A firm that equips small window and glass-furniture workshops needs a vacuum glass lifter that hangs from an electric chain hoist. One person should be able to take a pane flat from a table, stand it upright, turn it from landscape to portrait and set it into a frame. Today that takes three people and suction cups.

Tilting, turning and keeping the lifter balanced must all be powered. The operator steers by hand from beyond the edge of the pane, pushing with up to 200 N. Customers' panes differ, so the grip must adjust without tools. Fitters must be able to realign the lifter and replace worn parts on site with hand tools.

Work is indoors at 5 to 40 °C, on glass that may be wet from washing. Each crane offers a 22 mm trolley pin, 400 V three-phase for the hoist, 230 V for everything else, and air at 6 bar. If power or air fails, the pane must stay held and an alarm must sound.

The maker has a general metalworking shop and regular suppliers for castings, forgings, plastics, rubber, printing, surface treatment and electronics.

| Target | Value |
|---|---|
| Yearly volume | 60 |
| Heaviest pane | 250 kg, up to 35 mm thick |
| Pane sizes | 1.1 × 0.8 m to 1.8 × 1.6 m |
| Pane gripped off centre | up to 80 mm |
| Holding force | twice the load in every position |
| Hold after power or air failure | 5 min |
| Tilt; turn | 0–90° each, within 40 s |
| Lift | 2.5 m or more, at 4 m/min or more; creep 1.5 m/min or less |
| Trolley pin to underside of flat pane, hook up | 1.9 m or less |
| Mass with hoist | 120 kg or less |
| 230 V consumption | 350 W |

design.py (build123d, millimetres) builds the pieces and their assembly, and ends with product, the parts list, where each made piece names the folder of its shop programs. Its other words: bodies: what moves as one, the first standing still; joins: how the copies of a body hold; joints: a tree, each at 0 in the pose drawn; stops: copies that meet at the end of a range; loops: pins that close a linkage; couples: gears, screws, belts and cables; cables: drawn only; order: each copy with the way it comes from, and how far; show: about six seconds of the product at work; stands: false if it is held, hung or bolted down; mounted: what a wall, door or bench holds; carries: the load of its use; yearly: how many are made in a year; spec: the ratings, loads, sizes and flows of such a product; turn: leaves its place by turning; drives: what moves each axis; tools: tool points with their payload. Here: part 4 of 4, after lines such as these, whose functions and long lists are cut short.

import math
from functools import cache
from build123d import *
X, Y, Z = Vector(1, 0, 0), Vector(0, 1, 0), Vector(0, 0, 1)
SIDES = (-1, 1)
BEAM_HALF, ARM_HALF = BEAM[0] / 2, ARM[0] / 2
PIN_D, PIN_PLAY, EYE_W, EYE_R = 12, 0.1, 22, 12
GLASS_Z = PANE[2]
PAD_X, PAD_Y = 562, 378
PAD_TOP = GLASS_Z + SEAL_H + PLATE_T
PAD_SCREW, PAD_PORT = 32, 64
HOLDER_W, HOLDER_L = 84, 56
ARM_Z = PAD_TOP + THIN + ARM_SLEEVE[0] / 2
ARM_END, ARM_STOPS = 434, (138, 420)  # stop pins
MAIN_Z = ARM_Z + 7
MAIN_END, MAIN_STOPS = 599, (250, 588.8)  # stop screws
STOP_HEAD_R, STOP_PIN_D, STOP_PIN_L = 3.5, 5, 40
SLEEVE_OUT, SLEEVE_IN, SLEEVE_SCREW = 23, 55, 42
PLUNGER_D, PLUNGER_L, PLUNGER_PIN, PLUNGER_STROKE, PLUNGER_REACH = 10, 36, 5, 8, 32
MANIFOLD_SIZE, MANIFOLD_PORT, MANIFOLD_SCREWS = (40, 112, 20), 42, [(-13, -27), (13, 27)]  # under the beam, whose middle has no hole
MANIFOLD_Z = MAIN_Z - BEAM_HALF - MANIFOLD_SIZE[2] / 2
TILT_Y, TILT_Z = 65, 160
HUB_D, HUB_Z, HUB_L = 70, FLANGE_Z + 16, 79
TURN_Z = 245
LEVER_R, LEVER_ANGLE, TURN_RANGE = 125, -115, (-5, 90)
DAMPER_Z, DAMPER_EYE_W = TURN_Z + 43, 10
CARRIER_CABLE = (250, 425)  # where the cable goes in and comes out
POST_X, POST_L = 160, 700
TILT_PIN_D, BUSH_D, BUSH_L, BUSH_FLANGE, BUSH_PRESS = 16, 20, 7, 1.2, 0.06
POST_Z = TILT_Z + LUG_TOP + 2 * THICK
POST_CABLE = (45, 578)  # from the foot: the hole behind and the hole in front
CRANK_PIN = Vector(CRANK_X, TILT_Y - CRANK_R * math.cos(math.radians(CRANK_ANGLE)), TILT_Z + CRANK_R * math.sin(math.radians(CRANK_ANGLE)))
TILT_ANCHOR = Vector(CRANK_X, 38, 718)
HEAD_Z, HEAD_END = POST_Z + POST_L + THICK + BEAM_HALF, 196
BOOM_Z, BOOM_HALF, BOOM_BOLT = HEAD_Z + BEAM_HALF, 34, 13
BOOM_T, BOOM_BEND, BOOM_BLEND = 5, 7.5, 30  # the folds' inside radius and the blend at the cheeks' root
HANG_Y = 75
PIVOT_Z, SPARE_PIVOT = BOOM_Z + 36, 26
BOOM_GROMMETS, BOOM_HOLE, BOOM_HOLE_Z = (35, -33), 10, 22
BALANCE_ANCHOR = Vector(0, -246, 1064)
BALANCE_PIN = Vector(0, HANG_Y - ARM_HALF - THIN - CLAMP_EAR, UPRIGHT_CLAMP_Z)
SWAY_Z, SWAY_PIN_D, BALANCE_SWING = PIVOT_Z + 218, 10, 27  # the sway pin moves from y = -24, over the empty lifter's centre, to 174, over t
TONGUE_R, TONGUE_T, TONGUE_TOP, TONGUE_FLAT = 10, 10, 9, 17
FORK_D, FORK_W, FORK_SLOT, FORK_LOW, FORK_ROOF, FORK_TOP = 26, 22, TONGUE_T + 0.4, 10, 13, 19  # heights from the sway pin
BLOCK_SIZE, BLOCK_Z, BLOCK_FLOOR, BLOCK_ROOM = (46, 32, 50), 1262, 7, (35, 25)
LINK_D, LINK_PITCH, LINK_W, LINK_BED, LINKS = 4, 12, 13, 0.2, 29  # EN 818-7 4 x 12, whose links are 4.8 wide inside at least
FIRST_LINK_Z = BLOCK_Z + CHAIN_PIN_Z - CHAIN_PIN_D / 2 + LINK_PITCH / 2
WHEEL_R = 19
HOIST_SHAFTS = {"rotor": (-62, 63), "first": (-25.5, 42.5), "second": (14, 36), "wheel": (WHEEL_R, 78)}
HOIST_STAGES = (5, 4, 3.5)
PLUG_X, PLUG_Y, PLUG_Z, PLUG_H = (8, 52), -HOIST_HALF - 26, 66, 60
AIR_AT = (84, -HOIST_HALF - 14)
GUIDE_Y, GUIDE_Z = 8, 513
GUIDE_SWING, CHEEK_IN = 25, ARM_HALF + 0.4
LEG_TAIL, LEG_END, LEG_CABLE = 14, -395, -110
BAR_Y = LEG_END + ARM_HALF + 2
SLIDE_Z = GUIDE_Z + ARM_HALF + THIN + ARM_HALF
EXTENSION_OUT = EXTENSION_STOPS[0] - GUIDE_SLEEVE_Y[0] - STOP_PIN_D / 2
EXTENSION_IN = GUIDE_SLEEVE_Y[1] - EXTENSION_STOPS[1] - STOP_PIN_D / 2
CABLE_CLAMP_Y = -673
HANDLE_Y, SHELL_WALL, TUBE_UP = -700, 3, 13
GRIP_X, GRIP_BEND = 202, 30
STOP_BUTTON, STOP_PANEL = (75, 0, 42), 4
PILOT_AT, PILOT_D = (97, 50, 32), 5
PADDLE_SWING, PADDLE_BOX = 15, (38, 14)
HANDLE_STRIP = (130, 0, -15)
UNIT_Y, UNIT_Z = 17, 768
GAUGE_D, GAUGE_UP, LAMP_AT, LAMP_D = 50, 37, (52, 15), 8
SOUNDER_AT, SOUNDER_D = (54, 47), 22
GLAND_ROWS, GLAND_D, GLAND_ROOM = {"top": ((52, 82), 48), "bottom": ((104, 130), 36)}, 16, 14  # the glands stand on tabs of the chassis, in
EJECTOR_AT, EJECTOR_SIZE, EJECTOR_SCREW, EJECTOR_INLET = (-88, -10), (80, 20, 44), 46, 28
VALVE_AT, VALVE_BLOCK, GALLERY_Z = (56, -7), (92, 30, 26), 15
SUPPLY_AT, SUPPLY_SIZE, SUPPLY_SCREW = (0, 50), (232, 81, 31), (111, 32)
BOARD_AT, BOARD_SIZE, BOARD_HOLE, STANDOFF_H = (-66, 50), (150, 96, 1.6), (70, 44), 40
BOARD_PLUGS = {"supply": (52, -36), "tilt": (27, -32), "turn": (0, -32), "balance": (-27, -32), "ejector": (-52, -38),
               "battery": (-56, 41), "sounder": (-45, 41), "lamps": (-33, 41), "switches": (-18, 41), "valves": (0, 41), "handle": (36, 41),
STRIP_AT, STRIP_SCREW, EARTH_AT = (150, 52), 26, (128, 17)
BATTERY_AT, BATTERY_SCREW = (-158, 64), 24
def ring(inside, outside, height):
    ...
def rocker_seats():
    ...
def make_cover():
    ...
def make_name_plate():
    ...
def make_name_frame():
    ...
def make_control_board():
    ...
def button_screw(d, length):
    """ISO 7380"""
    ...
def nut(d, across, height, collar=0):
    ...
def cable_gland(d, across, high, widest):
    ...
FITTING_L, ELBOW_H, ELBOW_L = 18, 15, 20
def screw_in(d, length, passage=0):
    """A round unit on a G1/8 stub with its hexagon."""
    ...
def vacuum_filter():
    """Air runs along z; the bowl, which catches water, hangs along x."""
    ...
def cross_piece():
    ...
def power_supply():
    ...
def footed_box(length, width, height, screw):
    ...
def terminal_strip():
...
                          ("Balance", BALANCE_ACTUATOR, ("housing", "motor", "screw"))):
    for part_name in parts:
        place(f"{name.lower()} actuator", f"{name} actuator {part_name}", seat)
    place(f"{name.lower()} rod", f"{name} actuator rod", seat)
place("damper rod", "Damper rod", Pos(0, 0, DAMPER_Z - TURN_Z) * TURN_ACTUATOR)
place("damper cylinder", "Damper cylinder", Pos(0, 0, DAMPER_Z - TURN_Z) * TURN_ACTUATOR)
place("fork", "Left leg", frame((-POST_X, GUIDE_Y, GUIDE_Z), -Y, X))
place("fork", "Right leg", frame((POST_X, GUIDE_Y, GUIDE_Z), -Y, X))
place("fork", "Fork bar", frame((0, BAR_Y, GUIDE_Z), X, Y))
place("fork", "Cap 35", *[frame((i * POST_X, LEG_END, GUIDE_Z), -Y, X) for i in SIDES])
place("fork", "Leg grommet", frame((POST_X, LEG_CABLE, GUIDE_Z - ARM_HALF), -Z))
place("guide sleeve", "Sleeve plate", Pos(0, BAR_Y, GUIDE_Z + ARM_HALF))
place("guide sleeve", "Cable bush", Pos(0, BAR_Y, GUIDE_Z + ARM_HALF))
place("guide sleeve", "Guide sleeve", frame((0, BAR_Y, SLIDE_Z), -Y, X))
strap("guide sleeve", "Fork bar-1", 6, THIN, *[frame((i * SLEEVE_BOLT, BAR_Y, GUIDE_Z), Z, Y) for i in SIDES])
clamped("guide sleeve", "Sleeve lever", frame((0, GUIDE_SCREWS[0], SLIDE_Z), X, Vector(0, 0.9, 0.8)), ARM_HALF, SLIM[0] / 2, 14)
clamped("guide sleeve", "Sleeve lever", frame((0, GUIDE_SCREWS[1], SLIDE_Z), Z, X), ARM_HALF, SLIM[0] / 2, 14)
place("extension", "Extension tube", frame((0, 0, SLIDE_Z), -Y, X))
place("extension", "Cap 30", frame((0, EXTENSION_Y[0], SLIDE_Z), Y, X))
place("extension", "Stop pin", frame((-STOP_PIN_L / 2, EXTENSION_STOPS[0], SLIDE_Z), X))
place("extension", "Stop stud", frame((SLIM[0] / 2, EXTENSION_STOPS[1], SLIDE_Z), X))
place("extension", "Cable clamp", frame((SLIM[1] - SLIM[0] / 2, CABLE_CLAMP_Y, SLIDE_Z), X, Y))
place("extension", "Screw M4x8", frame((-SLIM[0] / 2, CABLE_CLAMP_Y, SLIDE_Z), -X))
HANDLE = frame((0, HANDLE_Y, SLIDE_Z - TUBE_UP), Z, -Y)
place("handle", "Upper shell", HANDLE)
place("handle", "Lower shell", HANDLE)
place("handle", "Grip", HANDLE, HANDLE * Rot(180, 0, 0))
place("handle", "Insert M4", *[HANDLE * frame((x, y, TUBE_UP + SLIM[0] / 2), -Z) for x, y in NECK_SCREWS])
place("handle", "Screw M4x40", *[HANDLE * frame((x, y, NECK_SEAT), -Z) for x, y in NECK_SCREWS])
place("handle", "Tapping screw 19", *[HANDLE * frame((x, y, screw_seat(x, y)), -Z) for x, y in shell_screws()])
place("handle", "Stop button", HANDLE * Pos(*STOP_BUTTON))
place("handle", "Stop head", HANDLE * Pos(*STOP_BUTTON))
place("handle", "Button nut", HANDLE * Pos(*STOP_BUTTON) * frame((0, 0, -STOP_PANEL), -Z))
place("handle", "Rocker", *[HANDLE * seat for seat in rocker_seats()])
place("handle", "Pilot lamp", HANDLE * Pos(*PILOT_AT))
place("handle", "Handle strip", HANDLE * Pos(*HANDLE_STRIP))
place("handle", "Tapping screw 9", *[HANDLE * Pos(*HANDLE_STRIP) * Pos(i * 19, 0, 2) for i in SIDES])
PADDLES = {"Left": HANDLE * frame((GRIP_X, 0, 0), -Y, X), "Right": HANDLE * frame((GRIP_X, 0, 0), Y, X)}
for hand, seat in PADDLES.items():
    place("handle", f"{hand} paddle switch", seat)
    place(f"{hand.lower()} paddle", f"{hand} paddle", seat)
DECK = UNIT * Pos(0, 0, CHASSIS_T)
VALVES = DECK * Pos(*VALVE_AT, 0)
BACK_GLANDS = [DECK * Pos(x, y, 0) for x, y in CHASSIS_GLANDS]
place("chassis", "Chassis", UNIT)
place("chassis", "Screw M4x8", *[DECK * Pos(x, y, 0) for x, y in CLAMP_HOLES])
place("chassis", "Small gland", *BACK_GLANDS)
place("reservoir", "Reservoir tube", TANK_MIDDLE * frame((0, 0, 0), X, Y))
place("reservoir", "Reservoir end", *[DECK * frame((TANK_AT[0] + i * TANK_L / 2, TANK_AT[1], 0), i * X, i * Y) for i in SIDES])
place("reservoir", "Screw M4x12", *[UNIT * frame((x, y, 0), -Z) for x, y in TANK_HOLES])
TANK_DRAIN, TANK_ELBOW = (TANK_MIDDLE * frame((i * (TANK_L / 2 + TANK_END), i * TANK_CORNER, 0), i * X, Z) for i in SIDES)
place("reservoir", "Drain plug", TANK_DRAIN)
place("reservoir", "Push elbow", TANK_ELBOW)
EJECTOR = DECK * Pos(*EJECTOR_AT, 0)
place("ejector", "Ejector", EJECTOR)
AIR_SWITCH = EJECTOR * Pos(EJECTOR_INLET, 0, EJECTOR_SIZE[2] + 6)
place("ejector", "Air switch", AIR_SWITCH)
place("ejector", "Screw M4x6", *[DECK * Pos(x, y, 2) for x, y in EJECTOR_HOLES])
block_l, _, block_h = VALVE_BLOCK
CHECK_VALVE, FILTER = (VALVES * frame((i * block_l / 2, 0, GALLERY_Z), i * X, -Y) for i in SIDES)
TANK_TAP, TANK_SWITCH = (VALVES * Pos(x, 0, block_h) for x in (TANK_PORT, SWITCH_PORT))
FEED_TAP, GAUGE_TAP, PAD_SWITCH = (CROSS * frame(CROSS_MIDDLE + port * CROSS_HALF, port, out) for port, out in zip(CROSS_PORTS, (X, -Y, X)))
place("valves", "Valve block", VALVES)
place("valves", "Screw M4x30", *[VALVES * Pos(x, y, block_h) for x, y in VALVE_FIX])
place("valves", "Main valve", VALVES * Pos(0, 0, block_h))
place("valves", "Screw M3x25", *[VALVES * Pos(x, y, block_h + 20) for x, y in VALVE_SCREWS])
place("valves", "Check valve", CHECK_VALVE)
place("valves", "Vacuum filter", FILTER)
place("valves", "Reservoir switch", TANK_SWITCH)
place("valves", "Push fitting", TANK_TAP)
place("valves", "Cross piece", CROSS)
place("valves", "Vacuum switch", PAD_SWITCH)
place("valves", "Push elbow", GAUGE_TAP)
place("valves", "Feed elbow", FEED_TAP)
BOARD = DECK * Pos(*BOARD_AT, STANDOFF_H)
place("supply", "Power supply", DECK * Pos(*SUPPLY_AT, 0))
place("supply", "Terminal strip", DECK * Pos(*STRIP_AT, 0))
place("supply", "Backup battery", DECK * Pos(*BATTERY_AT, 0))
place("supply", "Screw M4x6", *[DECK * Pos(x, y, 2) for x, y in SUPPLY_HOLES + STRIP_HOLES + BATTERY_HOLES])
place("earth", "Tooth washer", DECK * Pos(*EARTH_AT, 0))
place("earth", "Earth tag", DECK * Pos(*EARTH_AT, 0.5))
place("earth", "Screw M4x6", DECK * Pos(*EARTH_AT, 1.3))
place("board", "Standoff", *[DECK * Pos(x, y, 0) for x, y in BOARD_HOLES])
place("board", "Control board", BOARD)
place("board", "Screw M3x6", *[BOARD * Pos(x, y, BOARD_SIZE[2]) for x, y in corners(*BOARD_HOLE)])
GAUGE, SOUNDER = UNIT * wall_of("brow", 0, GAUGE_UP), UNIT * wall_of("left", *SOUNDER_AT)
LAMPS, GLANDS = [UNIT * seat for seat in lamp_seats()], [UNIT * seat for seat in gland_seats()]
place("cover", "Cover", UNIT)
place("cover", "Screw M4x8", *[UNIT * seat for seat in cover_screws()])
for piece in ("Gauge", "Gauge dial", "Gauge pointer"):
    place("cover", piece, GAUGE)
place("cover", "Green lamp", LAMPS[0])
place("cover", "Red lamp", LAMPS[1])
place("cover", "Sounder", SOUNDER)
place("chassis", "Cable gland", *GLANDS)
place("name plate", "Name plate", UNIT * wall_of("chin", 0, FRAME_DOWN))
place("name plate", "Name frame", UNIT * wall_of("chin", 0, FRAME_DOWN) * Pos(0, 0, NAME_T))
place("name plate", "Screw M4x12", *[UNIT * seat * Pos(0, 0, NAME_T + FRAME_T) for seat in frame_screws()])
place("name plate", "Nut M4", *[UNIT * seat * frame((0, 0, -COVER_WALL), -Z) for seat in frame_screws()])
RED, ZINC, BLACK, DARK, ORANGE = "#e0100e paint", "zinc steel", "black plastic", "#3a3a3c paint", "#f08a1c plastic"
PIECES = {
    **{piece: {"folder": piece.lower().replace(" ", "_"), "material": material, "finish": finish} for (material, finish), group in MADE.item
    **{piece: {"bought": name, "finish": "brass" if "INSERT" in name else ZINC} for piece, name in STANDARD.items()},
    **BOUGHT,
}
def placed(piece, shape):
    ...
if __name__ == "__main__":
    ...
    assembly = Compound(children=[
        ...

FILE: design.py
        *placed("Vacuum filter", vacuum_filter()),  # Vacuum filter
        *placed("Cross piece", cross_piece()),  # Cross piece
        *placed("Vacuum switch", screw_in(17, 42)),  # Vacuum switch
        *placed("Reservoir switch", screw_in(17, 42)),  # Reservoir switch
        *placed("Power supply", power_supply()),  # Power supply
        *placed("Terminal strip", terminal_strip()),  # Terminal strip
        *placed("Backup battery", footed_box(38, 40, 18, BATTERY_SCREW)),  # Backup battery
        *placed("Screw M4x6", button_screw(4, 6)),  # Screw M4x6
        *placed("Tooth washer", ring(4.3, 8, 0.5)),  # Tooth washer
        *placed("Earth tag", ring(4.3, 9, 0.8)),  # Earth tag
        *placed("Standoff", standoff()),  # Standoff
        *placed("Control board", make_control_board()),  # Control board
        *placed("Screw M3x6", button_screw(3, 6)),  # Screw M3x6
        *placed("Cover", make_cover()),  # Cover
        *placed("Gauge", gauge_case()),  # Gauge
        *placed("Gauge dial", gauge_dial()),  # Gauge dial
        *placed("Gauge pointer", gauge_pointer()),  # Gauge pointer
        *placed("Green lamp", panel_unit(LAMP_D, 10, 2.5, 20)),  # Green lamp
        *placed("Red lamp", panel_unit(LAMP_D, 10, 2.5, 20)),  # Red lamp
        *placed("Sounder", panel_unit(SOUNDER_D, 26, 3, 18)),  # Sounder
        *placed("Cable gland", cable_gland(GLAND_D, 22, 26, 10)),  # Cable gland
        *placed("Name plate", make_name_plate()),  # Name plate
        *placed("Name frame", make_name_frame()),  # Name frame
        *placed("Screw M4x12", button_screw(4, 12)),  # Screw M4x12
        *placed("Nut M4", nut(4, 7, 3.2)),  # Nut M4
    ])


# ---------------------------------------------------------------- bodies and joins

STATIONS = {
    "hoist": ["hoist", "air inlet"], "hoist rotor": ["hoist rotor"], "first gear": ["first gear"], "second gear": ["second gear"], "chain wheel": ["chain wheel"],
    "hook": ["block"], "swivel": ["swivel"], "upright": ["upright", "upright clamp"],
    "mast": [*POSTS, "left quadrant", "right quadrant", "head", "unit clamps", "tilt bracket", "boom", "nose", "chassis", "reservoir", "ejector", "valves", "supply", "earth", "board", "cover", "name plate"],
    "carrier": ["carrier", "crank", "left fork", "right fork"],
    "frame": ["main beam", "manifold", "beam inner stops", "beam outer stops", "spindle", "lever", "pane"],
    **{arm: [arm, arm + " inner stops", arm + " outer stops"] for arm in CROSS_ARMS},
    **{pad: [pad] for pad in PADS},
    **{f"{slider} lock": [f"{slider} lock"] for slider in (*CROSS_ARMS, *PADS)},
    "guide arm": ["fork", "guide clamps", "guide sleeve"], "extension": ["extension", "handle"], "left paddle": ["left paddle"], "right paddle": ["right paddle"],
    **{f"{axis} {part}": [f"{axis} {part}"] for axis in ("tilt", "turn", "balance") for part in ("actuator", "rod")},
    "damper rod": ["damper rod"], "damper cylinder": ["damper cylinder"],
}


def joined(how, station, pieces, to, k=0):
    """Joins every copy of the pieces at a station to one copy there."""
    return [[name, one(station, to, k), how] for name in copies(station, *pieces)]


def paired(how, station, piece, to):
    return [[a, b, how] for a, b in zip(copies(station, piece), copies(station, *to))]


# Welds are MAG fillets, made in a jig before plating or painting; the reservoir is TIG welded and leak tested. Screws and plain nuts in steel go in with medium thread lock.
JOINS = [
    *STRAPS,
    *[j for pad in PADS for j in joined("weld", pad, ["Holder plate", "Plunger nut"], "Holder sleeve") + joined("glue", pad, ["Pad support"], "Pad plate")],
    *[j for pad in PADS for j in joined("snap", pad, ["Pad seal"], "Pad plate")],  # stretched over the rim
    *[[pin, tube, "press"] for arm in CROSS_ARMS for end in ("inner", "outer") for pin, tube in zip(copies(f"{arm} {end} stops"), copies(arm, "Cross arm"))],
    *[j for arm in CROSS_ARMS for j in joined("weld", arm, ["Cross arm", "Cross cheek", "Weld nut", "Plunger nut"], SLEEVES[arm]) + paired("press", arm, "Cap 35", ["Cross arm"])
      + joined("glue", arm, ["Slide tape"], SLEEVES[arm]) + [[a, b, "weld"] for a in copies(arm, "Cross arm") for b in copies(arm, "Cross cheek")]],
    *joined("press", "main beam", ["Cap 45"], "Main beam"),
    *joined("weld", "spindle", ["Spindle flange"], "Spindle"),
    *joined("weld", "lever", ["Lever plate"], "Lever hub"),
    *joined("snap", "lever", ["E-clip 12"], "Lever pin"),
    *joined("weld", "carrier", ["Long carrier", "Short carrier"], "Hub"),
    *joined("press", "carrier", ["Bearing cup", "Shaft seal"], "Hub"),
    *joined("weld", "carrier", ["Anchor stud"], "Long carrier"),
    *joined("weld", "carrier", ["Crank plate"], "Short carrier"),
    *joined("snap", "carrier", ["E-clip 12"], "Anchor stud"),
    *joined("snap", "carrier", ["Tube grommet"], "Long carrier"),
    *paired("press", "carrier", "Cap 45", ["Long carrier", "Short carrier"]),
    *[j for fork in ("left fork", "right fork") for j in joined("weld", fork, ["Hinge ear", "Locating peg"], "Hinge plate") + joined("snap", fork, ["E-clip 16"], "Tilt pin")],
    *[j for post in POSTS for j in joined("weld", post, ["Foot flange", "Head flange"], "Post") + joined("weld", post, ["Lug plate"], "Hinge lug")
      + joined("weld", post, ["Locating peg"], "Head flange") + joined("press", post, ["Tilt bush"], "Hinge lug") + joined("snap", post, ["Tube grommet"], "Post")],
    *[j for side in ("left quadrant", "right quadrant") for j in joined("weld", side, ["Quadrant cheek"], "Quadrant plate")],
    *joined("press", "head", ["Cap 45"], "Head tube"),
    *joined("weld", "tilt bracket", ["Bracket ear"], "Bracket plate"),
    ["Bracket plate-1", one("right post", "Post"), "weld"],
    *joined("weld", "nose", ["Nose ear"], "Nose block"),
    *joined("weld", "upright clamp", ["Clamp ear"], "Clamp plate"),
    *[j for station in ("crank", "tilt bracket", "nose", "upright", "upright clamp") for j in joined("snap", station, ["E-clip 12"], "Clevis pin")],
    *joined("snap", "boom", ["E-clip 12"], "Pivot pin"),
    *joined("snap", "boom", ["Boom grommet"], "Right boom"),
    *joined("weld", "boom", ["Left boom"], "Right boom"),  # welded through and ground flush under the saddle; elsewhere stitched from both faces, 40 long at a pitch of 100, so that it stays straight
    *joined("weld", "boom", ["Left boom", "Right boom"], "Boom saddle"),  # the groove along each fold is filled level with the saddle, with a spacer between the cheeks
    *joined("press", "upright", ["Pivot bush"], "Upright"),
    *joined("press", "swivel", ["Nut pin"], "Swivel pin"),
    *joined("snap", "swivel", ["E-clip 10"], "Sway pin"),
    *joined("press", "block", ["Brake sleeve"], "Chain block"),
    *[j for name in ("Tilt", "Turn") for j in joined("press", f"{name.lower()} actuator", [f"{name} actuator {part}" for part in ("housing", "wiper")], f"{name} actuator tube")],  # as bought
    *joined("weld", "fork", ["Left leg", "Right leg"], "Fork bar"),
    *paired("press", "fork", "Cap 35", ["Left leg", "Right leg"]),
    *joined("snap", "fork", ["Leg grommet"], "Right leg"),
    *joined("weld", "guide sleeve", ["Sleeve plate", "Weld nut"], "Guide sleeve"),
    *joined("press", "extension", ["Cap 30", "Stop pin"], "Extension tube"),
    *joined("weld", "extension", ["Stop stud"], "Extension tube"),  # stud welded
    *joined("press", "handle", ["Insert M4"], "Upper shell"),  # melted in
    *joined("snap", "handle", ["Rocker", "Pilot lamp"], "Upper shell"),
    *joined("weld", "reservoir", ["Reservoir end"], "Reservoir tube"),
    *joined("snap", "ejector", ["Air switch"], "Ejector"),  # the ridge on its stem catches in the inlet's push-in collet
    *joined("snap", "cover", ["Gauge", "Green lamp", "Red lamp", "Sounder"], "Cover"),  # each by its own panel clip or ring
    *joined("press", "cover", ["Gauge pointer"], "Gauge"),  # on its arbor
]


# ---------------------------------------------------------------- motion

def hinge(name, on, moves, at, axis, span=None, **more):
    return {"name": name, "type": "hinge", "on": on, "moves": moves, "at": list(at), "axis": list(axis), **({"range": list(span)} if span else {}), **more}


def slide(name, on, moves, at, axis, span, **more):
    return {**hinge(name, on, moves, at, axis, span, **more), "type": "slide"}


def spot(seat, *point):
    return (seat * Pos(*point)).position


def way(seat, direction):
    return spot(seat, *direction) - seat.position


LIFT_OFF = spot(HOIST, 0, 0, HOIST_SHAFTS["wheel"][1])
CHAIN_TOP = FIRST_LINK_Z + (LINKS - 1) * (LINK_PITCH + LINK_BED) + LINK_PITCH / 2 + LINK_D
PAD_TRAVEL = (ARM_STOPS[0] + (STOP_PIN_D + HOLDER_L) / 2 - PAD_Y, ARM_STOPS[1] - (STOP_PIN_D + HOLDER_L) / 2 - PAD_Y)
ARM_TRAVEL = (MAIN_STOPS[0] + STOP_HEAD_R + SLEEVE_IN - PAD_X, MAIN_STOPS[1] - STOP_HEAD_R - SLEEVE_OUT - PAD_X)
LINKAGES = [("tilt", "mast", "carrier", TILT_ANCHOR, CRANK_PIN, X, TILT_STROKE), ("turn", "carrier", "frame", TURN_ANCHOR, TURN_PIN, Z, TURN_STROKE),
            ("balance", "mast", "upright", BALANCE_ANCHOR, BALANCE_PIN, X, BALANCE_STROKE)]

SWAY = math.degrees(math.asin(FORK_ROOF / math.hypot(TONGUE_R, TONGUE_TOP)) - math.atan2(TONGUE_TOP, TONGUE_R))
LOCK_OPEN = {**{pad: 180 for pad in PADS}, **{arm: 180 * i for arm, i in CROSS_ARMS.items()}}  # each handle swings clear of plate and arm
DAMPER_UP = Z * (DAMPER_Z - TURN_Z)
JOINTS = [
    {"name": "hoist", "type": "cord", "on": "hoist", "moves": "hook", "at": list(LIFT_OFF), "axis": [0, 0, -1], "range": [-70, 2830]},  # any higher, the largest pane could strike the chain container
    *[hinge(body, "hoist", body, spot(HOIST, 0, *HOIST_SHAFTS[shaft]), X) for body, shaft in (("chain wheel", "wheel"), ("second gear", "second"), ("first gear", "first"), ("hoist rotor", "rotor"))],
    hinge("swivel", "hook", "swivel", (0, HANG_Y, BLOCK_Z), Z, holds_by=["Coupling lever-1", "Swivel pin-1"]),  # no stop; the coiled lead allows about half a turn each way
    hinge("sway", "swivel", "upright", (0, HANG_Y, SWAY_Z), X, (-SWAY, SWAY), holds_by="load"),
    hinge("balance", "upright", "mast", (0, HANG_Y, PIVOT_Z), X, (-BALANCE_SWING, BALANCE_SWING)),
    hinge("tilt", "mast", "carrier", (0, TILT_Y, TILT_Z), X, (0, 90)),
    hinge("turn", "carrier", "frame", (0, 0, HUB_Z + HUB_L / 2), Z, TURN_RANGE),
    *[joint for axis, base, _, anchor, pin, turn, stroke in LINKAGES for joint in (
        hinge(f"{axis} actuator", base, f"{axis} actuator", anchor, turn),
        slide(f"{axis} stroke", f"{axis} actuator", f"{axis} rod", pin, (pin - anchor).normalized(), stroke, holds_by=[f"{axis.title()} actuator {part}-1" for part in ("housing", "rod")]))],
    hinge("damper", "carrier", "damper rod", TURN_ANCHOR + DAMPER_UP, Z),
    slide("damper stroke", "damper rod", "damper cylinder", TURN_PIN + DAMPER_UP, (TURN_PIN - TURN_ANCHOR).normalized(), TURN_STROKE),
    hinge("guide arm", "mast", "guide arm", (0, GUIDE_Y, GUIDE_Z), X, (-GUIDE_SWING, GUIDE_SWING), holds_by=["Carriage bolt-2", "Quadrant cheek-4"]),
    slide("extension", "guide arm", "extension", (0, BAR_Y, SLIDE_Z), -Y, (-EXTENSION_IN, EXTENSION_OUT), holds_by=["Sleeve lever-2", "Extension tube-1"]),
    *[hinge(f"{slider} lock", slider, f"{slider} lock", seat.position, way(seat, -Z), sorted((0, LOCK_OPEN[slider])), type="screw", pitch=-360 * PLUNGER_STROKE / LOCK_OPEN[slider],
            holds_by=[one(f"{slider} lock", "Plunger pin"), one(slider, "Plunger body")]) for slider, seat in PLACES["Plunger body"]],
    *[slide(arm, "frame", arm, (i * PAD_X, 0, MAIN_Z), i * X, ARM_TRAVEL, after={f"{arm} lock": LOCK_OPEN[arm]}, holds_by=[one(f"{arm} lock", "Plunger pin"), "Main beam-1"]) for arm, i in CROSS_ARMS.items()],
    *[slide(pad, arm, pad, (i * PAD_X, j * PAD_Y, ARM_Z), j * Y, PAD_TRAVEL, after={f"{pad} lock": LOCK_OPEN[pad]}, holds_by=[one(f"{pad} lock", "Plunger pin"), one(arm, "Cross arm", j > 0)])
      for pad, (i, j) in PADS.items() for arm, side in CROSS_ARMS.items() if side == i],
    *[hinge(f"{hand.lower()} paddle", "extension", f"{hand.lower()} paddle", seat.position, X, (-PADDLE_SWING, PADDLE_SWING), holds_by=[f"{hand} paddle-1", f"{hand} paddle switch-1"])
      for hand, seat in PADDLES.items()],
]
LOOPS = [*[{"between": [f"{axis} rod", link], "at": list(pin), "axis": list(turn)} for axis, _, link, _, pin, turn, _ in LINKAGES],
         {"between": ["damper cylinder", "frame"], "at": list(TURN_PIN + DAMPER_UP), "axis": list(Z)}]
COUPLES = [
    {"follows": "hoist", "drive": "chain wheel", "ratio": math.radians(WHEEL_R), "drum": "Hoist chain wheel-1"},
    {"follows": "second gear", "drive": "chain wheel", "ratio": -HOIST_STAGES[2], "between": ["Hoist second gear-1", "Hoist chain wheel-1"], "unit": True},
    {"follows": "first gear", "drive": "second gear", "ratio": -HOIST_STAGES[1], "between": ["Hoist first gear-1", "Hoist second gear-1"], "unit": True},
    {"follows": "hoist rotor", "drive": "first gear", "ratio": -HOIST_STAGES[0], "between": ["Hoist rotor-1", "Hoist first gear-1"], "unit": True},
]
STOPS = [
    *[{"joint": "sway", "at": i * SWAY, "between": ["Hanger-1", "Swivel pin-1"]} for i in SIDES],
    *[{"joint": "guide arm", "at": i * GUIDE_SWING, "between": ["Carriage bolt-2", "Quadrant cheek-4"]} for i in SIDES],
    {"joint": "extension", "at": EXTENSION_OUT, "between": [one("extension", "Stop pin"), "Guide sleeve-1"]},
    {"joint": "extension", "at": -EXTENSION_IN, "between": ["Stop stud-1", "Guide sleeve-1"]},
    *[{"joint": arm, "at": at, "between": [one(f"beam {end} stops", "Screw M4x5", i > 0), one(arm, SLEEVES[arm])]} for arm, i in CROSS_ARMS.items() for end, at in zip(("inner", "outer"), ARM_TRAVEL)],
    *[{"joint": pad, "at": at, "between": [one(f"{arm} {end} stops", "Stop pin", j > 0), one(pad, "Holder sleeve")]}
      for pad, (i, j) in PADS.items() for arm, side in CROSS_ARMS.items() if side == i for end, at in zip(("inner", "outer"), PAD_TRAVEL)],
    *[{"joint": f"{hand.lower()} paddle", "at": i * PADDLE_SWING, "between": [f"{hand} paddle-1", f"{hand} paddle switch-1"]} for hand in PADDLES for i in SIDES],
]
# The actuators' ratings are their thrust times the shortest lever arm in the range. Their brakes are their self-locking screws
# With 250 kg the tilt needs 420 Nm at most; the turn, 245 Nm if the pane is 100 off centre. Spindle and keys bear the 750 Nm of a blocked turn.
# The lifter hangs free on the sway pin, so the balance drive swings the upright, not the mast, and needs 326 Nm at most.
DRIVES = [
    {"joint": "chain wheel", "by": ["Hoist stator-1", "Hoist rotor-1"], "rated": 93, "peak": 130, "speed": 240, "brake": True},
    {"joint": "balance", "by": ["Balance actuator housing-1", "Balance actuator rod-1"], "rated": 380, "peak": 470, "speed": 1.6, "brake": True},
    {"joint": "tilt", "by": ["Tilt actuator housing-1", "Tilt actuator rod-1"], "rated": 475, "peak": 590, "speed": 3.7, "brake": True},
    {"joint": "turn", "by": ["Turn actuator housing-1", "Turn actuator rod-1"], "rated": 254, "peak": 315, "speed": 3.6, "brake": True},
]


# ---------------------------------------------------------------- order of assembly

def put(names, direction=None, travel=60):
    return [{"put": [name], **({"from": [round(v, 5) for v in direction], "travel": travel} if direction else {})} for name in names]


def fit(station, *pieces, axis=Z, travel=40):
    """Each copy goes in along an axis of its own."""
    return [step for piece in pieces for k, (at, seat) in enumerate(PLACES[piece], 1) if at == station for step in put([f"{piece}-{k}"], way(seat, axis), travel)]


def lay(station, *pieces, direction=Z, travel=60):
    return put(copies(station, *pieces), direction, travel)


def first(station, piece):
    return put(copies(station, piece)[:1])


def together(names, direction=None, travel=60):
    return [{**put(names[:1], direction, travel)[0], "put": names}]


def group(name, steps, direction, travel=100):
    return [{"group": name, "steps": steps}, *put(["@" + name], direction, travel)]


def strapped(station, d=8):
    return fit(station, f"U-bolt M{d}", axis=-Z, travel=75) + fit(station, f"Nut M{d}", travel=18)


def unit_clamps():
    """Beside the tilt bracket two nuts come in from the front and the back, and take a ring spanner."""
    steps = fit("unit clamps", "Unit clamp", axis=-Y) + strapped("unit clamps")
    beside = dict(zip(copies("unit clamps", "Nut M8")[-4:], SIDES))
    return [{"put": step["put"], "path": [[18, 0, 0], [0, 60 * beside[step["put"][0]], 0]]} if step["put"][0] in beside else step for step in steps]


def clipped(station, shaft=PIN_D):
    return fit(station, f"E-clip {shaft}", axis=-X, travel=18)


def eared(station, base, ears, direction):
    return first(station, base) + lay(station, ears, direction=direction)


def plunger(slider):
    return together([one(slider, "Plunger body"), one(f"{slider} lock", "Plunger pin")], way(dict(PLACES["Plunger body"])[slider], Z), 30)


def pad_steps(pad):
    holder = first(pad, "Holder plate") + lay(pad, "Holder sleeve") + fit(pad, "Plunger nut")
    return first(pad, "Pad plate") + lay(pad, "Pad support", "Pad seal", direction=-Z) + group(f"{pad} holder", holder, Z) + fit(pad, "Screw M6x12", "Pad elbow")


def cross_arm_steps(arm, i):
    steps = first(arm, SLEEVES[arm]) + fit(arm, "Cross arm")
    steps += [step for name, j in zip(copies(arm, "Cross cheek"), SIDES) for step in put([name], j * X)] + fit(arm, "Weld nut", "Plunger nut")
    steps += fit(arm, "Slide tape", axis=X, travel=90) + fit(arm + " inner stops", "Stop pin", travel=45)
    for pad, (side, j) in PADS.items():
        steps += group(pad, pad_steps(pad), j * Y, 220) + plunger(pad) if side == i else []
    return steps + fit(arm + " outer stops", "Stop pin", travel=45) + fit(arm, "Cap 35")


def play_screw(arm):
    return group(f"{arm} play screw", first(arm, "Play screw") + lay(arm, "Thin nut M8"), -Z, 12)


def post_steps(post):
    lug = first(post, "Lug plate") + lay(post, "Hinge lug", direction=-Z) + fit(post, "Tilt bush")
    head = first(post, "Head flange") + lay(post, "Locating peg")
    bracket = group("tilt bracket", eared("tilt bracket", "Bracket plate", "Bracket ear", -Y), Y) if POSTS[post] > 0 else []
    return first(post, "Post") + lay(post, "Foot flange", direction=-Z) + group(f"{post} head", head, Z) + bracket + group(f"{post} lug", lug, -Z) + fit(post, "Bolt M8x16", "Tube grommet")


def actuator(axis, direction, travel=80):
    return together(copies(f"{axis} actuator") + copies(f"{axis} rod"), direction, travel)


CARRIER = (first("carrier", "Hub") + fit("carrier", "Long carrier", "Short carrier", "Anchor stud", travel=70) + lay("carrier", "Crank plate", direction=X, travel=80)
           + fit("carrier", "Bearing cup", axis=-Z) + put(["Bearing cone-1"], -Z) + lay("carrier", "Shaft seal", direction=-Z) + fit("carrier", "Cap 45", "Tube grommet")
           + [step for fork in ("left fork", "right fork") for step in group(fork, eared(fork, "Hinge plate", "Hinge ear", Y) + fit(fork, "Locating peg"), Y) + strapped(fork)])
FRAME = (first("main beam", "Main beam") + group("spindle", first("spindle", "Spindle flange") + lay("spindle", "Spindle"), Z) + strapped("spindle")
         + group("manifold", first("manifold", "Manifold") + fit("manifold", "Push fitting", "Feed elbow"), -Z) + fit("manifold", "Screw M5x70", travel=75) + fit("beam inner stops", "Screw M4x5")
         + [step for arm, i in CROSS_ARMS.items() for step in group(arm, cross_arm_steps(arm, i), i * X, 200) + plunger(arm) + play_screw(arm)] + fit("main beam", "Cap 45") + fit("beam outer stops", "Screw M4x5")
         + group("carrier", CARRIER, Z, 180) + put(["Bearing cone-2"], Z, 100) + lay("spindle", "Sealing ring", "Lock nut", travel=100) + fit("lever", "Key")
         + group("lever", first("lever", "Lever hub") + put(["Lever plate-1"], -Z) + put(["Lever plate-2"], Z), Z) + lay("lever", "End washer", "Screw M10x20")
         + [{**actuator("turn", Z, 100)[0], "turn": {"at": list(TURN_ANCHOR), "axis": list(Z), "angle": -10}}] + lay("lever", "Lever pin") + lay("carrier", "Stud spacer")
         + together(["Damper rod-1", "Damper cylinder-1"], Z) + clipped("lever") + clipped("carrier"))
UPRIGHT_UNIT = (first("upright", "Upright") + fit("upright", "Pivot bush") + group("upright clamp", eared("upright clamp", "Clamp plate", "Clamp ear", -Y), -Y) + strapped("upright clamp", 6)
                + lay("upright", "Hanger", travel=90) + fit("upright", "Clevis pin", travel=50) + clipped("upright"))
VALVE_UNIT = first("valves", "Valve block") + fit("valves", "Check valve", "Vacuum filter", "Cross piece", "Vacuum switch", "Push elbow", "Feed elbow",
                                                  "Reservoir switch", "Push fitting", "Main valve", "Screw M3x25")
RESERVOIR = first("reservoir", "Reservoir tube") + fit("reservoir", "Reservoir end", "Drain plug", "Push elbow")
HOOD = (first("cover", "Cover") + together(copies("cover", "Gauge", "Gauge dial", "Gauge pointer"), way(GAUGE, Z)) + fit("cover", "Green lamp", "Red lamp", "Sounder")
        + fit("name plate", "Name plate", "Name frame", "Screw M4x12", "Nut M4"))
TRAY = first("chassis", "Chassis") + fit("chassis", "Small gland", "Cable gland") + group("reservoir", RESERVOIR, -Y) + fit("reservoir", "Screw M4x12")
VACUUM_UNIT = (group("tray", TRAY, -Y) + fit("chassis", "Screw M4x8") + group("valves", VALVE_UNIT, -Y) + fit("valves", "Screw M4x30") + fit("ejector", "Ejector", "Screw M4x6", "Air switch")
               + fit("supply", "Power supply", "Terminal strip", "Backup battery", "Screw M4x6") + fit("earth", "Tooth washer", "Earth tag", "Screw M4x6")
               + fit("board", "Standoff", "Control board", "Screw M3x6") + group("hood", HOOD, -Y, 170) + fit("cover", "Screw M4x8"))
MAST = (first("head", "Head tube") + [step for post in POSTS for step in group(post, post_steps(post), -Z)] + strapped("head") + fit("head", "Cap 45")
        + group("boom", first("boom", "Left boom") + lay("boom", "Right boom", direction=X) + lay("boom", "Boom saddle", travel=90), Z) + strapped("boom") + fit("boom", "Boom grommet", travel=20) + group("nose", eared("nose", "Nose block", "Nose ear", Z), Z) + fit("nose", "Screw M8x16")
        + group("upright", UPRIGHT_UNIT, Z) + fit("boom", "Pivot pin", travel=80) + clipped("boom")
        + actuator("balance", Vector(0, -0.5, 0.866)) + [step for station in ("nose", "upright clamp") for step in fit(station, "Clevis pin", travel=50) + clipped(station)]
        + [step for side in ("left quadrant", "right quadrant") for step in group(side, eared(side, "Quadrant plate", "Quadrant cheek", -Y), -Y) + strapped(side)]
        + unit_clamps())
UPPER_SHELL = (first("handle", "Upper shell") + fit("handle", "Insert M4", "Rocker", "Pilot lamp") + together(["Stop button-1", "Stop head-1"], Z) + fit("handle", "Button nut"))
GRIPS = [group(f"{hand.lower()} grip", put([grip]) + together([f"{hand} paddle switch-1", f"{hand} paddle-1"], -way(seat, Z)), Z)
         for (hand, seat), grip in zip(PADDLES.items(), reversed(copies("handle", "Grip")))]
EXTENSION = first("extension", "Extension tube") + fit("extension", "Stop stud") + lay("extension", "Cable clamp", direction=-Y, travel=100) + fit("extension", "Screw M4x8")
TELESCOPE = (first("guide sleeve", "Sleeve plate") + lay("guide sleeve", "Guide sleeve") + fit("guide sleeve", "Weld nut") + group("extension", EXTENSION, -Y, 180)
             + fit("extension", "Cap 30", "Stop pin", travel=45) + lay("guide sleeve", "Cable bush", direction=-Z))
GUIDE_ARM = (group("fork", first("fork", "Fork bar") + put(["Left leg-1"], -X) + put(["Right leg-1"], X) + fit("fork", "Cap 35", "Leg grommet"), -Y, 120)
             + [step for side in ("left quadrant", "right quadrant") for step in fit(side, "Screw M8x60", travel=65) + fit(side, "Lock nut M8")]
             + fit("guide clamps", "Carriage bolt", "Washer M8", travel=65)
             + [{"put": [name], "path": [[-i * 20, 0, 0], [0, 0, -100], [0, -520, 0]]} for name, i in zip(copies("guide clamps", "Quadrant lever"), SIDES)]
             + group("telescope", TELESCOPE, Z, 30) + strapped("guide sleeve", 6) + fit("guide sleeve", "Sleeve lever")
             + lay("handle", "Lower shell", direction=-Z) + fit("handle", "Handle strip", "Tapping screw 9") + GRIPS[0] + GRIPS[1] + group("upper shell", UPPER_SHELL, Z)
             + fit("handle", "Screw M4x40", "Tapping screw 19", travel=50))
CHAIN_BLOCK = (first("block", "Chain block") + lay("block", "Brake sleeve", direction=-Z) + together(["Thrust seat-1", "Thrust ring-1"], -Y) + lay("swivel", "Swivel nut", direction=-Y)
               + lay("swivel", "Swivel pin", direction=-Z) + fit("swivel", "Nut pin") + fit("block", "Coupling lever"))
HOIST_UNIT = [name for body in ("hoist", "hoist rotor", "first gear", "second gear", "chain wheel") for name in copies(body)]
ORDER = (FRAME + group("mast", MAST, Z) + [step for fork in ("left fork", "right fork") for step in fit(fork, "Tilt pin", travel=50) + clipped(fork, TILT_PIN_D)]
         + GUIDE_ARM + actuator("tilt", -Y, 120) + [step for station in ("tilt bracket", "crank") for step in fit(station, "Clevis pin", travel=50) + clipped(station)]
         + VACUUM_UNIT + group("chain block", CHAIN_BLOCK, Z) + fit("swivel", "Sway pin") + clipped("swivel", SWAY_PIN_D)
         + lay("block", "Load chain") + lay("block", "Chain pin", "Block lid", "Screw M4x8", direction=-Y) + together(HOIST_UNIT, Z, 220)
         + group("air inlet", first("air inlet", "Hose bracket") + lay("air inlet", "Air coupling") + fit("air inlet", "Coupling nut"), -Z) + fit("air inlet", "Screw M6x12")
         + lay("pane", "Glass pane", direction=-Z))


# ---------------------------------------------------------------- cables and hoses

def run(body, *stages, seat=Location()):
    """Points with their directions, given in the seat's coordinates."""
    return [[body, [round(v, 2) for v in spot(seat, *point)], [round(v, 4) for v in way(seat, Vector(*heading).normalized())]] for point, heading in stages]


def coil(bodies, start, end, radius, turns, side):
    """A helix from start to end that begins toward side; the bodies share it evenly."""
    start, axis = Vector(*start), Vector(*end) - Vector(*start)
    u = (side - axis.normalized() * side.dot(axis.normalized())).normalized()
    v, count, points = axis.normalized().cross(u), round(turns * 6), []
    for k in range(count + 1):
        c, s = math.cos(k * math.pi / 3), math.sin(k * math.pi / 3)
        points += run(bodies[k * len(bodies) // (count + 1)], (start + axis * (k / count) + (u * c + v * s) * radius, axis / turns + (v * c - u * s) * 2 * math.pi * radius))
    return points


def cable(d, finish, *legs):
    return {"d": d, "finish": finish, "through": [point for leg in legs for point in leg]}


def inner(*stages):
    return run("mast", *stages, seat=DECK)


def plug(name, aside=0):
    x, y = BOARD_PLUGS[name]
    return run("mast", ((x + aside, y, BOARD_SIZE[2] + 1), Z), ((x + aside, y, 14), Z), seat=BOARD)


def into(seat, *point, heading=-Z, body="mast"):
    return run(body, (point, heading), seat=seat)


def through(seat, outward, depth=12, height=26):
    """Straight through a gland or grommet."""
    stages = [((0, 0, -depth), Z), ((0, 0, height), Z)] if outward else [((0, 0, height), -Z), ((0, 0, -depth), -Z)]
    return run("mast", *stages, seat=seat)


def spiral(centre, radius, pitch, top, turns, closed, d, side):
    """A spiral lead under the hoist: its upper turns are drawn open, and the rest lie closed up at its foot until the hook goes down"""
    middle = top - turns * pitch
    return (coil(["hoist", "mast"], (*centre, top), (*centre, middle), radius, turns, side)
            + coil(["mast"], (*centre, middle), (*centre, middle - closed * (d + 0.3)), radius, closed, side)[1:])


def service_loop(start, end, radius, turns):
    """Slack for taking the cover off and reaching the plugs."""
    return coil(["mast"], spot(DECK, *start), spot(DECK, *end), radius, turns, Y)


def pad_hose(pad, i, j):
    fitting = Vector(i * (MANIFOLD_SIZE[0] / 2 + FITTING_L), j * MANIFOLD_PORT, MANIFOLD_Z)
    elbow = Vector(i * (PAD_X - PAD_PORT), j * (PAD_Y + PAD_PORT - ELBOW_L), PAD_TOP + ELBOW_H)
    start, end = Vector(i * 72, j * 68, MAIN_Z - 4), Vector(i * (PAD_X - 104), j * (PAD_Y - 12), MAIN_Z - 6)
    return cable(6, "#2f86d6 plastic", run("frame", (fitting - i * X * 10, i * X), (fitting, i * X)), coil(["frame"] * 9 + [pad], start, end, 11, 9, -Z), run(pad, (elbow, j * Y), (elbow + j * Y * 10, j * Y)))


SHEATH, GREY, BLUE = "black rubber", "#a8a8a8 plastic", "#2f86d6 plastic"
COIL_AT, COIL_TOP, COIL_PITCH = (74, -56), 1600, 71
STRIP_TOP, POLES = 34, (-1, 0, 1)  # a rocker or the right paddle has three wires: ground, its input and 5 V
PSU_END = SUPPLY_AT[0] + SUPPLY_SIZE[0] / 2 - 17
LOOP_X, LEG_Z = POST_X - 34, GUIDE_Z - ARM_HALF
SUCTION_ROCKER = HANDLE * rocker_seats()[2]

# Supply rails
#   400 V 3-phase, neutral and earth, fused at the crane with 6 A: mains cable to the hoist's mains plug; feeds the hoist's motor, brake and contactors.
#   230 V + earth, 2 A: from the control plug down the coiled lead to the terminal strip, its 4 A fuse and the power supply; the chassis is earthed.
#   24 V, 20.8 A: power supply to board J1 (23 A) and its 15 A fuse; all loads at once take 14.1 A, and 17.4 A at the motors' peak. Valves, lamps, handle and hoist leads have a 0.75 A polyfuse.
#   5 V, 0.5 A: regulator on the board; the handle gets it through a diode and 1k, so that a pinched lead leaves controller and alarm working.
#   8.4 V: the battery on J10, behind a 0.2 A polyfuse, is charged with 20 mA and measured. Without mains it feeds controller and sounder while a pane is held, and is then switched off.
#   Air, 6 bar: second line and inner coil to the ejector, whose valve opens without power.
# Drivers and inputs, all on the control board; no two of its plugs are alike
#   Tilt 6 A (J2), turn 5 A (J3), balance 2.5 A (J4): one pair of 16 A reversing relays each, fed through the stop relay; the limit switches lie in the actuators' own leads.
#     The controller runs two drives at most. By the position sensors of tilt and turn, it turns a pane only when upright and lays it down only when turned back.
#   Ejector's valve (J5); main valve's two coils (J6); lamps (J8); sounder (J9). Switches (J7): the reservoir's works the ejector; the pads' gives the alarm and bars lifting; the air line's gives the alarm.
#   Handle (J11): the stop button holds the stop relay, the pilot lamp and, through J12, the hoist's contactor. Rockers: suction, tilt, turn, balance. Right paddle: up and down, fast at its second step.
#   Release takes both hands: its coil is fed through the stop button, the suction rocker's second pole and the left paddle, which has no other use.
#     The controller switches the coil's return, after one second with the hoist at rest and the rocker's first pole agreeing.
#   Hoist (J12): stop loop, up, down and fast, by way of the terminal strip and the coiled lead. Its brake opens with its contactors.
# Each spiral under the hoist holds 4.5 m, and spans 3.4 m with the hook at its lowest.
# The handle's lead is bought with its spiral. Its plain end is drawn from the handle through the deburred tubes on a draw wire, and its plug is crimped on afterwards.
CABLES = [
    cable(LINK_D, ZINC, run("hoist", (LIFT_OFF, -Z)), run("hook", ((0, HANG_Y, CHAIN_TOP), -Z))),  # the chain that the hoist pays out
    cable(LINK_D, ZINC, run("hoist", ((0, 2 * WHEEL_R, HOIST_SHAFTS["wheel"][1]), -Z), ((0, 2 * WHEEL_R, -6), -Z), ((0, 90, -150), Vector(0, 1, -1)), seat=HOIST)),  # its slack end
    cable(9, SHEATH, run("hoist", ((PLUG_X[0] + 12, PLUG_Y + 4, 240), -Z), ((PLUG_X[0], PLUG_Y, 130), -Z), ((PLUG_X[0], PLUG_Y, PLUG_Z + 4), -Z), seat=HOIST)),
    cable(8, SHEATH, run("hoist", ((*AIR_AT, 215), -Z), ((*AIR_AT, 10), -Z), seat=HOIST)),
    cable(8, SHEATH, run("hoist", ((PLUG_X[1], PLUG_Y, PLUG_Z - 4), -Z), ((PLUG_X[1], PLUG_Y, 0), -Z), seat=HOIST),
          spiral(COIL_AT, 32, COIL_PITCH, COIL_TOP, 7, 16, 8, Y), through(GLANDS[0], False),
          inner(((80, 70, 58), X), ((STRIP_AT[0] - 22, STRIP_AT[1] + 8, 68), X), ((STRIP_AT[0] + 3, STRIP_AT[1] + 8, STRIP_TOP), -Z))),
    cable(6, SHEATH, run("hoist", ((*AIR_AT, -4), -Z), ((*AIR_AT, -20), -Z), seat=HOIST),
          spiral((COIL_AT[0] + 2, COIL_AT[1] - 2), 19, COIL_PITCH / 2, COIL_TOP + 10, 14, 23.5, 6, X), through(GLANDS[1], False),
          inner(((80, 70, 72), Vector(-0.4, -0.8, 1)), ((10, 10, 116), Vector(-1, -0.5, 0))), run("mast", *[((0, 0, z), -Z) for z in (28, 8)], seat=AIR_SWITCH)),
    cable(5, SHEATH, inner(((STRIP_AT[0] - 16, STRIP_AT[1] - 2, STRIP_TOP), Z), ((116, 54, 53), -X), ((PSU_END, 60, 16), -Z))),
    cable(3, "#8fb31d plastic", inner(((STRIP_AT[0] - 10, STRIP_AT[1] - 8, STRIP_TOP), Z), ((134, 30, 48), -Y), ((EARTH_AT[0], EARTH_AT[1] - 4, 1.5), -Z))),
    cable(6, "#c02020 plastic", inner(((PSU_END, 38, 16), Z), ((70, 32, 62), -X), ((12, 20, 80), -X)), [[body, point, [-v for v in heading]] for body, point, heading in reversed(plug("supply"))]),
    cable(4, GREY, plug("hoist"), inner(((34, 52, 74), X), ((STRIP_AT[0] - 10, 46, 78), X), ((STRIP_AT[0] + 16, 46, STRIP_TOP), -Z))),
    cable(6, SHEATH, plug("tilt"), inner(((-12, 24, 92), X), ((60, 18, 94), X), ((160, 12, 80), Vector(1, 0, -0.6))), through(BACK_GLANDS[1], False, 10, 24),
          run("mast", ((203, 37, UNIT_Z + 12), Vector(1, -0.1, -0.3))), run("tilt actuator", (ACTUATOR_LEAD - X * 20, X), (ACTUATOR_LEAD + X * 6, X), seat=TILT_ACTUATOR)),
    cable(6, SHEATH, plug("turn"), inner(((-90, 26, 82), -X), ((-144, 24, 66), Vector(-1, 0, -0.8))), through(BACK_GLANDS[0], False, 32, 24),
          run("mast", ((-POST_X, TILT_Y, POST_Z + POST_CABLE[1] - 26), -Z), ((-POST_X, TILT_Y - 2, POST_Z + POST_CABLE[0] + 24), -Z), ((-POST_X, TILT_Y + 28, POST_Z + POST_CABLE[0]), Y),
              ((-POST_X - 30, TILT_Y + 62, TILT_Z + 60), Vector(-0.6, 0, -1))),
          run("carrier", ((-CARRIER_CABLE[0] + 14, TILT_Y + 20, TILT_Z), Vector(-0.5, -1, 0)), ((-CARRIER_CABLE[0], BEAM_HALF + 4, TILT_Z), -Y), ((-CARRIER_CABLE[0] - 26, -2, TILT_Z), -X),
              ((-CARRIER_CABLE[1] + 26, 0, TILT_Z - 2), -X), ((-CARRIER_CABLE[1], 0, TILT_Z + BEAM_HALF + 2), Z), ((-CARRIER_CABLE[1] - 22, 30, TILT_Z + 44), Vector(-0.6, 1, 0))),
          run("turn actuator", (ACTUATOR_LEAD + Vector(-36, 4, -18), Z), (ACTUATOR_LEAD - X * 8, X), (ACTUATOR_LEAD + X * 6, X), seat=TURN_ACTUATOR)),

    cable(5, SHEATH, plug("balance"), inner(((-68, 36, 80), Vector(1, 0.6, 0)), ((20, 78, 84), X), ((106, 86, 72), Vector(1, 0, -0.6))), through(BACK_GLANDS[2], False, 10, 24),
          run("mast", ((112, 38, UNIT_Z + 108), Vector(-0.6, 0, 1)), ((96, 30, HEAD_Z + 10), Vector(-0.3, 0, 1)), ((60, BOOM_GROMMETS[0], BOOM_Z + BOOM_HOLE_Z), -X), ((BOOM_HALF - BOOM_T - 4, BOOM_GROMMETS[0], BOOM_Z + BOOM_HOLE_Z), -X),
              ((0, 10, BOOM_Z + 30), -Y), ((0, -62, BOOM_Z + 20), -Y), ((6, -140, BOOM_Z + 36), Vector(0.3, -1, 0.5))),
          run("balance actuator", (BALANCE_LEAD + Vector(14, -24, -14), Vector(-0.6, 0.6, 0.6)), (BALANCE_LEAD - Y * 2, Y), seat=BALANCE_ACTUATOR)),
    cable(3, SHEATH, plug("ejector"), inner(((-102, 6, 86), Vector(1, -0.6, 0))), into(EJECTOR, 0, 0, EJECTOR_SIZE[2] + 26)),
    *[cable(2, finish, plug("battery", 2.5 * i), inner(((-142, 82 + 3 * i, 66), Vector(-1, -0.4, 0)), ((BATTERY_AT[0], BATTERY_AT[1] + 8 * i, 18), -Z))) for i, finish in zip(SIDES, (SHEATH, "#c02020 plastic"))],
    cable(3, SHEATH, plug("sounder"), service_loop((-122, 62, 88), (-156, 54, 82), 14, 3), into(SOUNDER, 0, 0, -18, heading=Z)),
    *[cable(2.5, SHEATH, plug("lamps"), service_loop((x - 36, 56, 112), (x - 12, 48, 118), 12, 3), into(lamp, 0, 0, -20, heading=Z)) for lamp, x in zip(LAMPS, (-LAMP_AT[0], LAMP_AT[0]))],
    cable(3, SHEATH, plug("switches", -2), inner(((-56, 66, 90), Vector(1, -0.8, 0)), ((20, 10, 100), Vector(1, -0.8, 0))), into(TANK_SWITCH, 0, 0, 42)),
    cable(3, SHEATH, plug("switches", 2), inner(((-52, 72, 92), Vector(1, -0.6, 0)), ((60, 26, 104), Vector(1, -0.3, 0)), ((136, -2, 98), Vector(1, -0.3, -0.3))), into(PAD_SWITCH, 0, 0, 42)),
    cable(3, SHEATH, plug("switches", 6), inner(((-50, 74, 86), Vector(1, -0.8, 0)), ((2, 10, 86), Vector(0, -1, -0.6))), run("mast", *[((x, 0, 8), -X) for x in (46, 34)], seat=AIR_SWITCH)),
    cable(3, SHEATH, plug("valves"), inner(((-36, 72, 98), Vector(1, -1, 0)), ((48, 4, 112), Vector(1, -0.6, 0))), into(VALVES, 15, 0, block_h + 62)),
    cable(6, SHEATH, plug("handle"), inner(((-4, 86, 76), X), ((60, 44, 84), Vector(1, -0.6, 0)), ((130, -36, 88), Vector(0.1, -1, -0.3))), through(GLANDS[3], True, 18),
          run("mast", ((LOOP_X - 8, -14, GUIDE_Z + 60), -Z), ((LOOP_X - 8, -10, GUIDE_Z - 30), -Z)),
          run("guide arm", ((POST_X - 16, -66, GUIDE_Z - 82), Vector(0.4, -1, 0)), ((POST_X, LEG_CABLE, LEG_Z - 6), Z), ((POST_X, LEG_CABLE - 26, GUIDE_Z + 4), -Y), ((POST_X + 2, BAR_Y + 24, GUIDE_Z), -Y),
              ((POST_X - 22, BAR_Y, GUIDE_Z), -X), ((24, BAR_Y, GUIDE_Z - 4), -X), ((0, BAR_Y, GUIDE_Z + ARM_HALF + 2), Z), ((0, BAR_Y - 18, SLIDE_Z + 2), -Y)),
          coil(["guide arm", "extension"], (0, BAR_Y - 30, SLIDE_Z), (0, CABLE_CLAMP_Y + 18, SLIDE_Z), 9, 8, Z),  # takes up the extension's travel inside the tube
          run("extension", *[((0, CABLE_CLAMP_Y + y, SLIDE_Z), -Y) for y in (6, -6)]),
          run("extension", ((8, 0, TUBE_UP), X), ((50, 0, TUBE_UP - 4), X), ((80, 0, 0), X), ((HANDLE_STRIP[0] - 14, 0, HANDLE_STRIP[2] + 10), X), seat=HANDLE)),
    cable(2.5, SHEATH, run("extension", ((HANDLE_STRIP[0] - 8, 0, HANDLE_STRIP[2] + 14), Z), ((108, 0, 20), -X), ((STOP_BUTTON[0] + 11.2, 0, 22), -X), seat=HANDLE)),
    *[cable(2, SHEATH, run("extension", ((HANDLE_STRIP[0] + 6 - 12 * (k % 2) + 4 * pole, (1 if k > 1 else -1) * 8, HANDLE_STRIP[2] + 8), (1 if k > 1 else -1) * Y), seat=HANDLE), into(HANDLE * seat, 6 * pole, 0, -18, heading=Z, body="extension"))
      for k, seat in enumerate(rocker_seats()) for pole in POLES],
    *[cable(2, SHEATH, run("extension", ((HANDLE_STRIP[0] + 14, i * 5, HANDLE_STRIP[2] + 8.5 + 4 * pole), X), ((GRIP_X - 15, i * 25, 5 * pole), i * Y), seat=HANDLE))
      for i, poles in zip(SIDES, (POLES[:1], POLES)) for pole in poles],
    cable(2, SHEATH, run("extension", ((HANDLE_STRIP[0] + 10, 8, HANDLE_STRIP[2] + 12), Y), seat=HANDLE), into(SUCTION_ROCKER, -3, 3.5, -18, heading=Z, body="extension")),
    cable(2, SHEATH, into(SUCTION_ROCKER, 9, -3.5, -18, body="extension"), run("extension", ((146, 16, 10), Vector(1, -0.8, 0)), ((GRIP_X - 15, -25, 5), -Y), seat=HANDLE)),
    *[cable(1.5, SHEATH, run("extension", ((HANDLE_STRIP[0] - 10 + 2 * i, 5, HANDLE_STRIP[2] + 14), Z), (Vector(PILOT_AT) + Vector(1.2 * i, 0, -12), Z), seat=HANDLE)) for i in SIDES],
    cable(6, BLUE, run("mast", *[((EJECTOR_SIZE[0] / 2 + x, 0, GALLERY_Z), X) for x in (-10, 2)], seat=EJECTOR), into(CHECK_VALVE, 0, 0, 28), into(CHECK_VALVE, 0, 0, 18)),
    cable(6, BLUE, into(TANK_ELBOW, 10, 0, ELBOW_H, heading=X), into(TANK_ELBOW, 24, 0, ELBOW_H, heading=X), inner(((94, -18, 108), Vector(-0.6, 0.6, 0.6)), ((62, -12, 118), -X)), into(TANK_TAP, 0, 0, 50), into(TANK_TAP, 0, 0, 8)),
    cable(6, BLUE, into(GAUGE_TAP, 10, 0, ELBOW_H, heading=X), into(GAUGE_TAP, 26, 0, ELBOW_H, heading=X), service_loop((124, 52, 104), (84, 56, 110), 20, 2),
          inner(((26, 60, 94), -X)), into(GAUGE, 0, 0, -34, heading=Z), into(GAUGE, 0, 0, -24, heading=Z)),
    cable(8, GREY, into(FEED_TAP, 10, 0, ELBOW_H, heading=X), into(FEED_TAP, 24, 0, ELBOW_H, heading=X), inner(((162, -60, 38), Vector(-0.8, -0.2, 0.5)), ((126, -62, 44), -X)), through(GLANDS[2], True),
          run("mast", ((112, 20, GUIDE_Z + 62), Vector(0.1, 1, -0.8)), ((122, 66, GUIDE_Z - 20), -Z), ((122, 68, POST_Z + 30), -Z), ((108, 68, TILT_Z + 10), Vector(-0.6, 0, -1))),
          coil(["carrier", "frame"], (44, 104, TILT_Z - 10), (32, 110, TILT_Z - 42), 34, 1.2, -Y),  # slack for the turn
          into(MANIFOLD_FEED, 28, 0, ELBOW_H, heading=-X, body="frame"), into(MANIFOLD_FEED, 10, 0, ELBOW_H, heading=-X, body="frame")),
    *[pad_hose(pad, i, j) for pad, (i, j) in PADS.items()],
]

product = {
    "name": "Vacuum glass lifter with powered tilt, turn and balance, on a chain hoist",
    "yearly": 60,
    "pieces": PIECES,
    "bodies": {body: [name for station in stations for name in copies(station)] for body, stations in STATIONS.items()},
    "joins": JOINS,
    "joints": JOINTS,
    "loops": LOOPS,
    "couples": COUPLES,
    "stops": STOPS,
    "drives": DRIVES,
    "tools": [{"on": "Main beam-1", "at": [0, 0, GLASS_Z], "payload_kg": 250}],
    "carries": [{"on": [one(pad, "Pad plate") for pad in PADS], "newtons": 2450}],
    "cables": CABLES,
    "order": ORDER,
    "stands": False,
    "mounted": ["Hoist eye-1"],
    "show": [
        {"move": {"chain wheel": -200, "balance": -23, "sway": 23}, "seconds": 1},
        {"move": {"tilt": 90, "balance": 12, "sway": -12}, "seconds": 2.2},
        {"move": {"turn": 90, "swivel": 20}, "seconds": 1.8},
        {"move": {"turn": 0, "guide arm": -12}, "seconds": 1.5},
        {"move": {"tilt": 0, "balance": 0, "sway": 0, "swivel": 0, "chain wheel": 0, "guide arm": 0}, "seconds": 1.8},
    ],
    "spec": {
        "grams": 101800,
        "volts": 230, "watts": 350,  # the lifter's own; the hoist takes 450 W at 400 V besides
        "flows": [  # both carry a vacuum of -0.8 bar, not a pressure
            {"of": "air", "bar": 0.8, "in": list(spot(PLACES["Push fitting"][0][1], 0, 0, -10)), "out": list(spot(MANIFOLD_FEED, 0, 0, -11)), "bore": 3.5},  # through the manifold
            {"of": "air", "bar": 0.8, "in": list(spot(FEED_TAP, 0, 0, 11)), "out": list(spot(CHECK_VALVE, 0, 0, 0)), "bore": 1.8},
        ],
    },
}
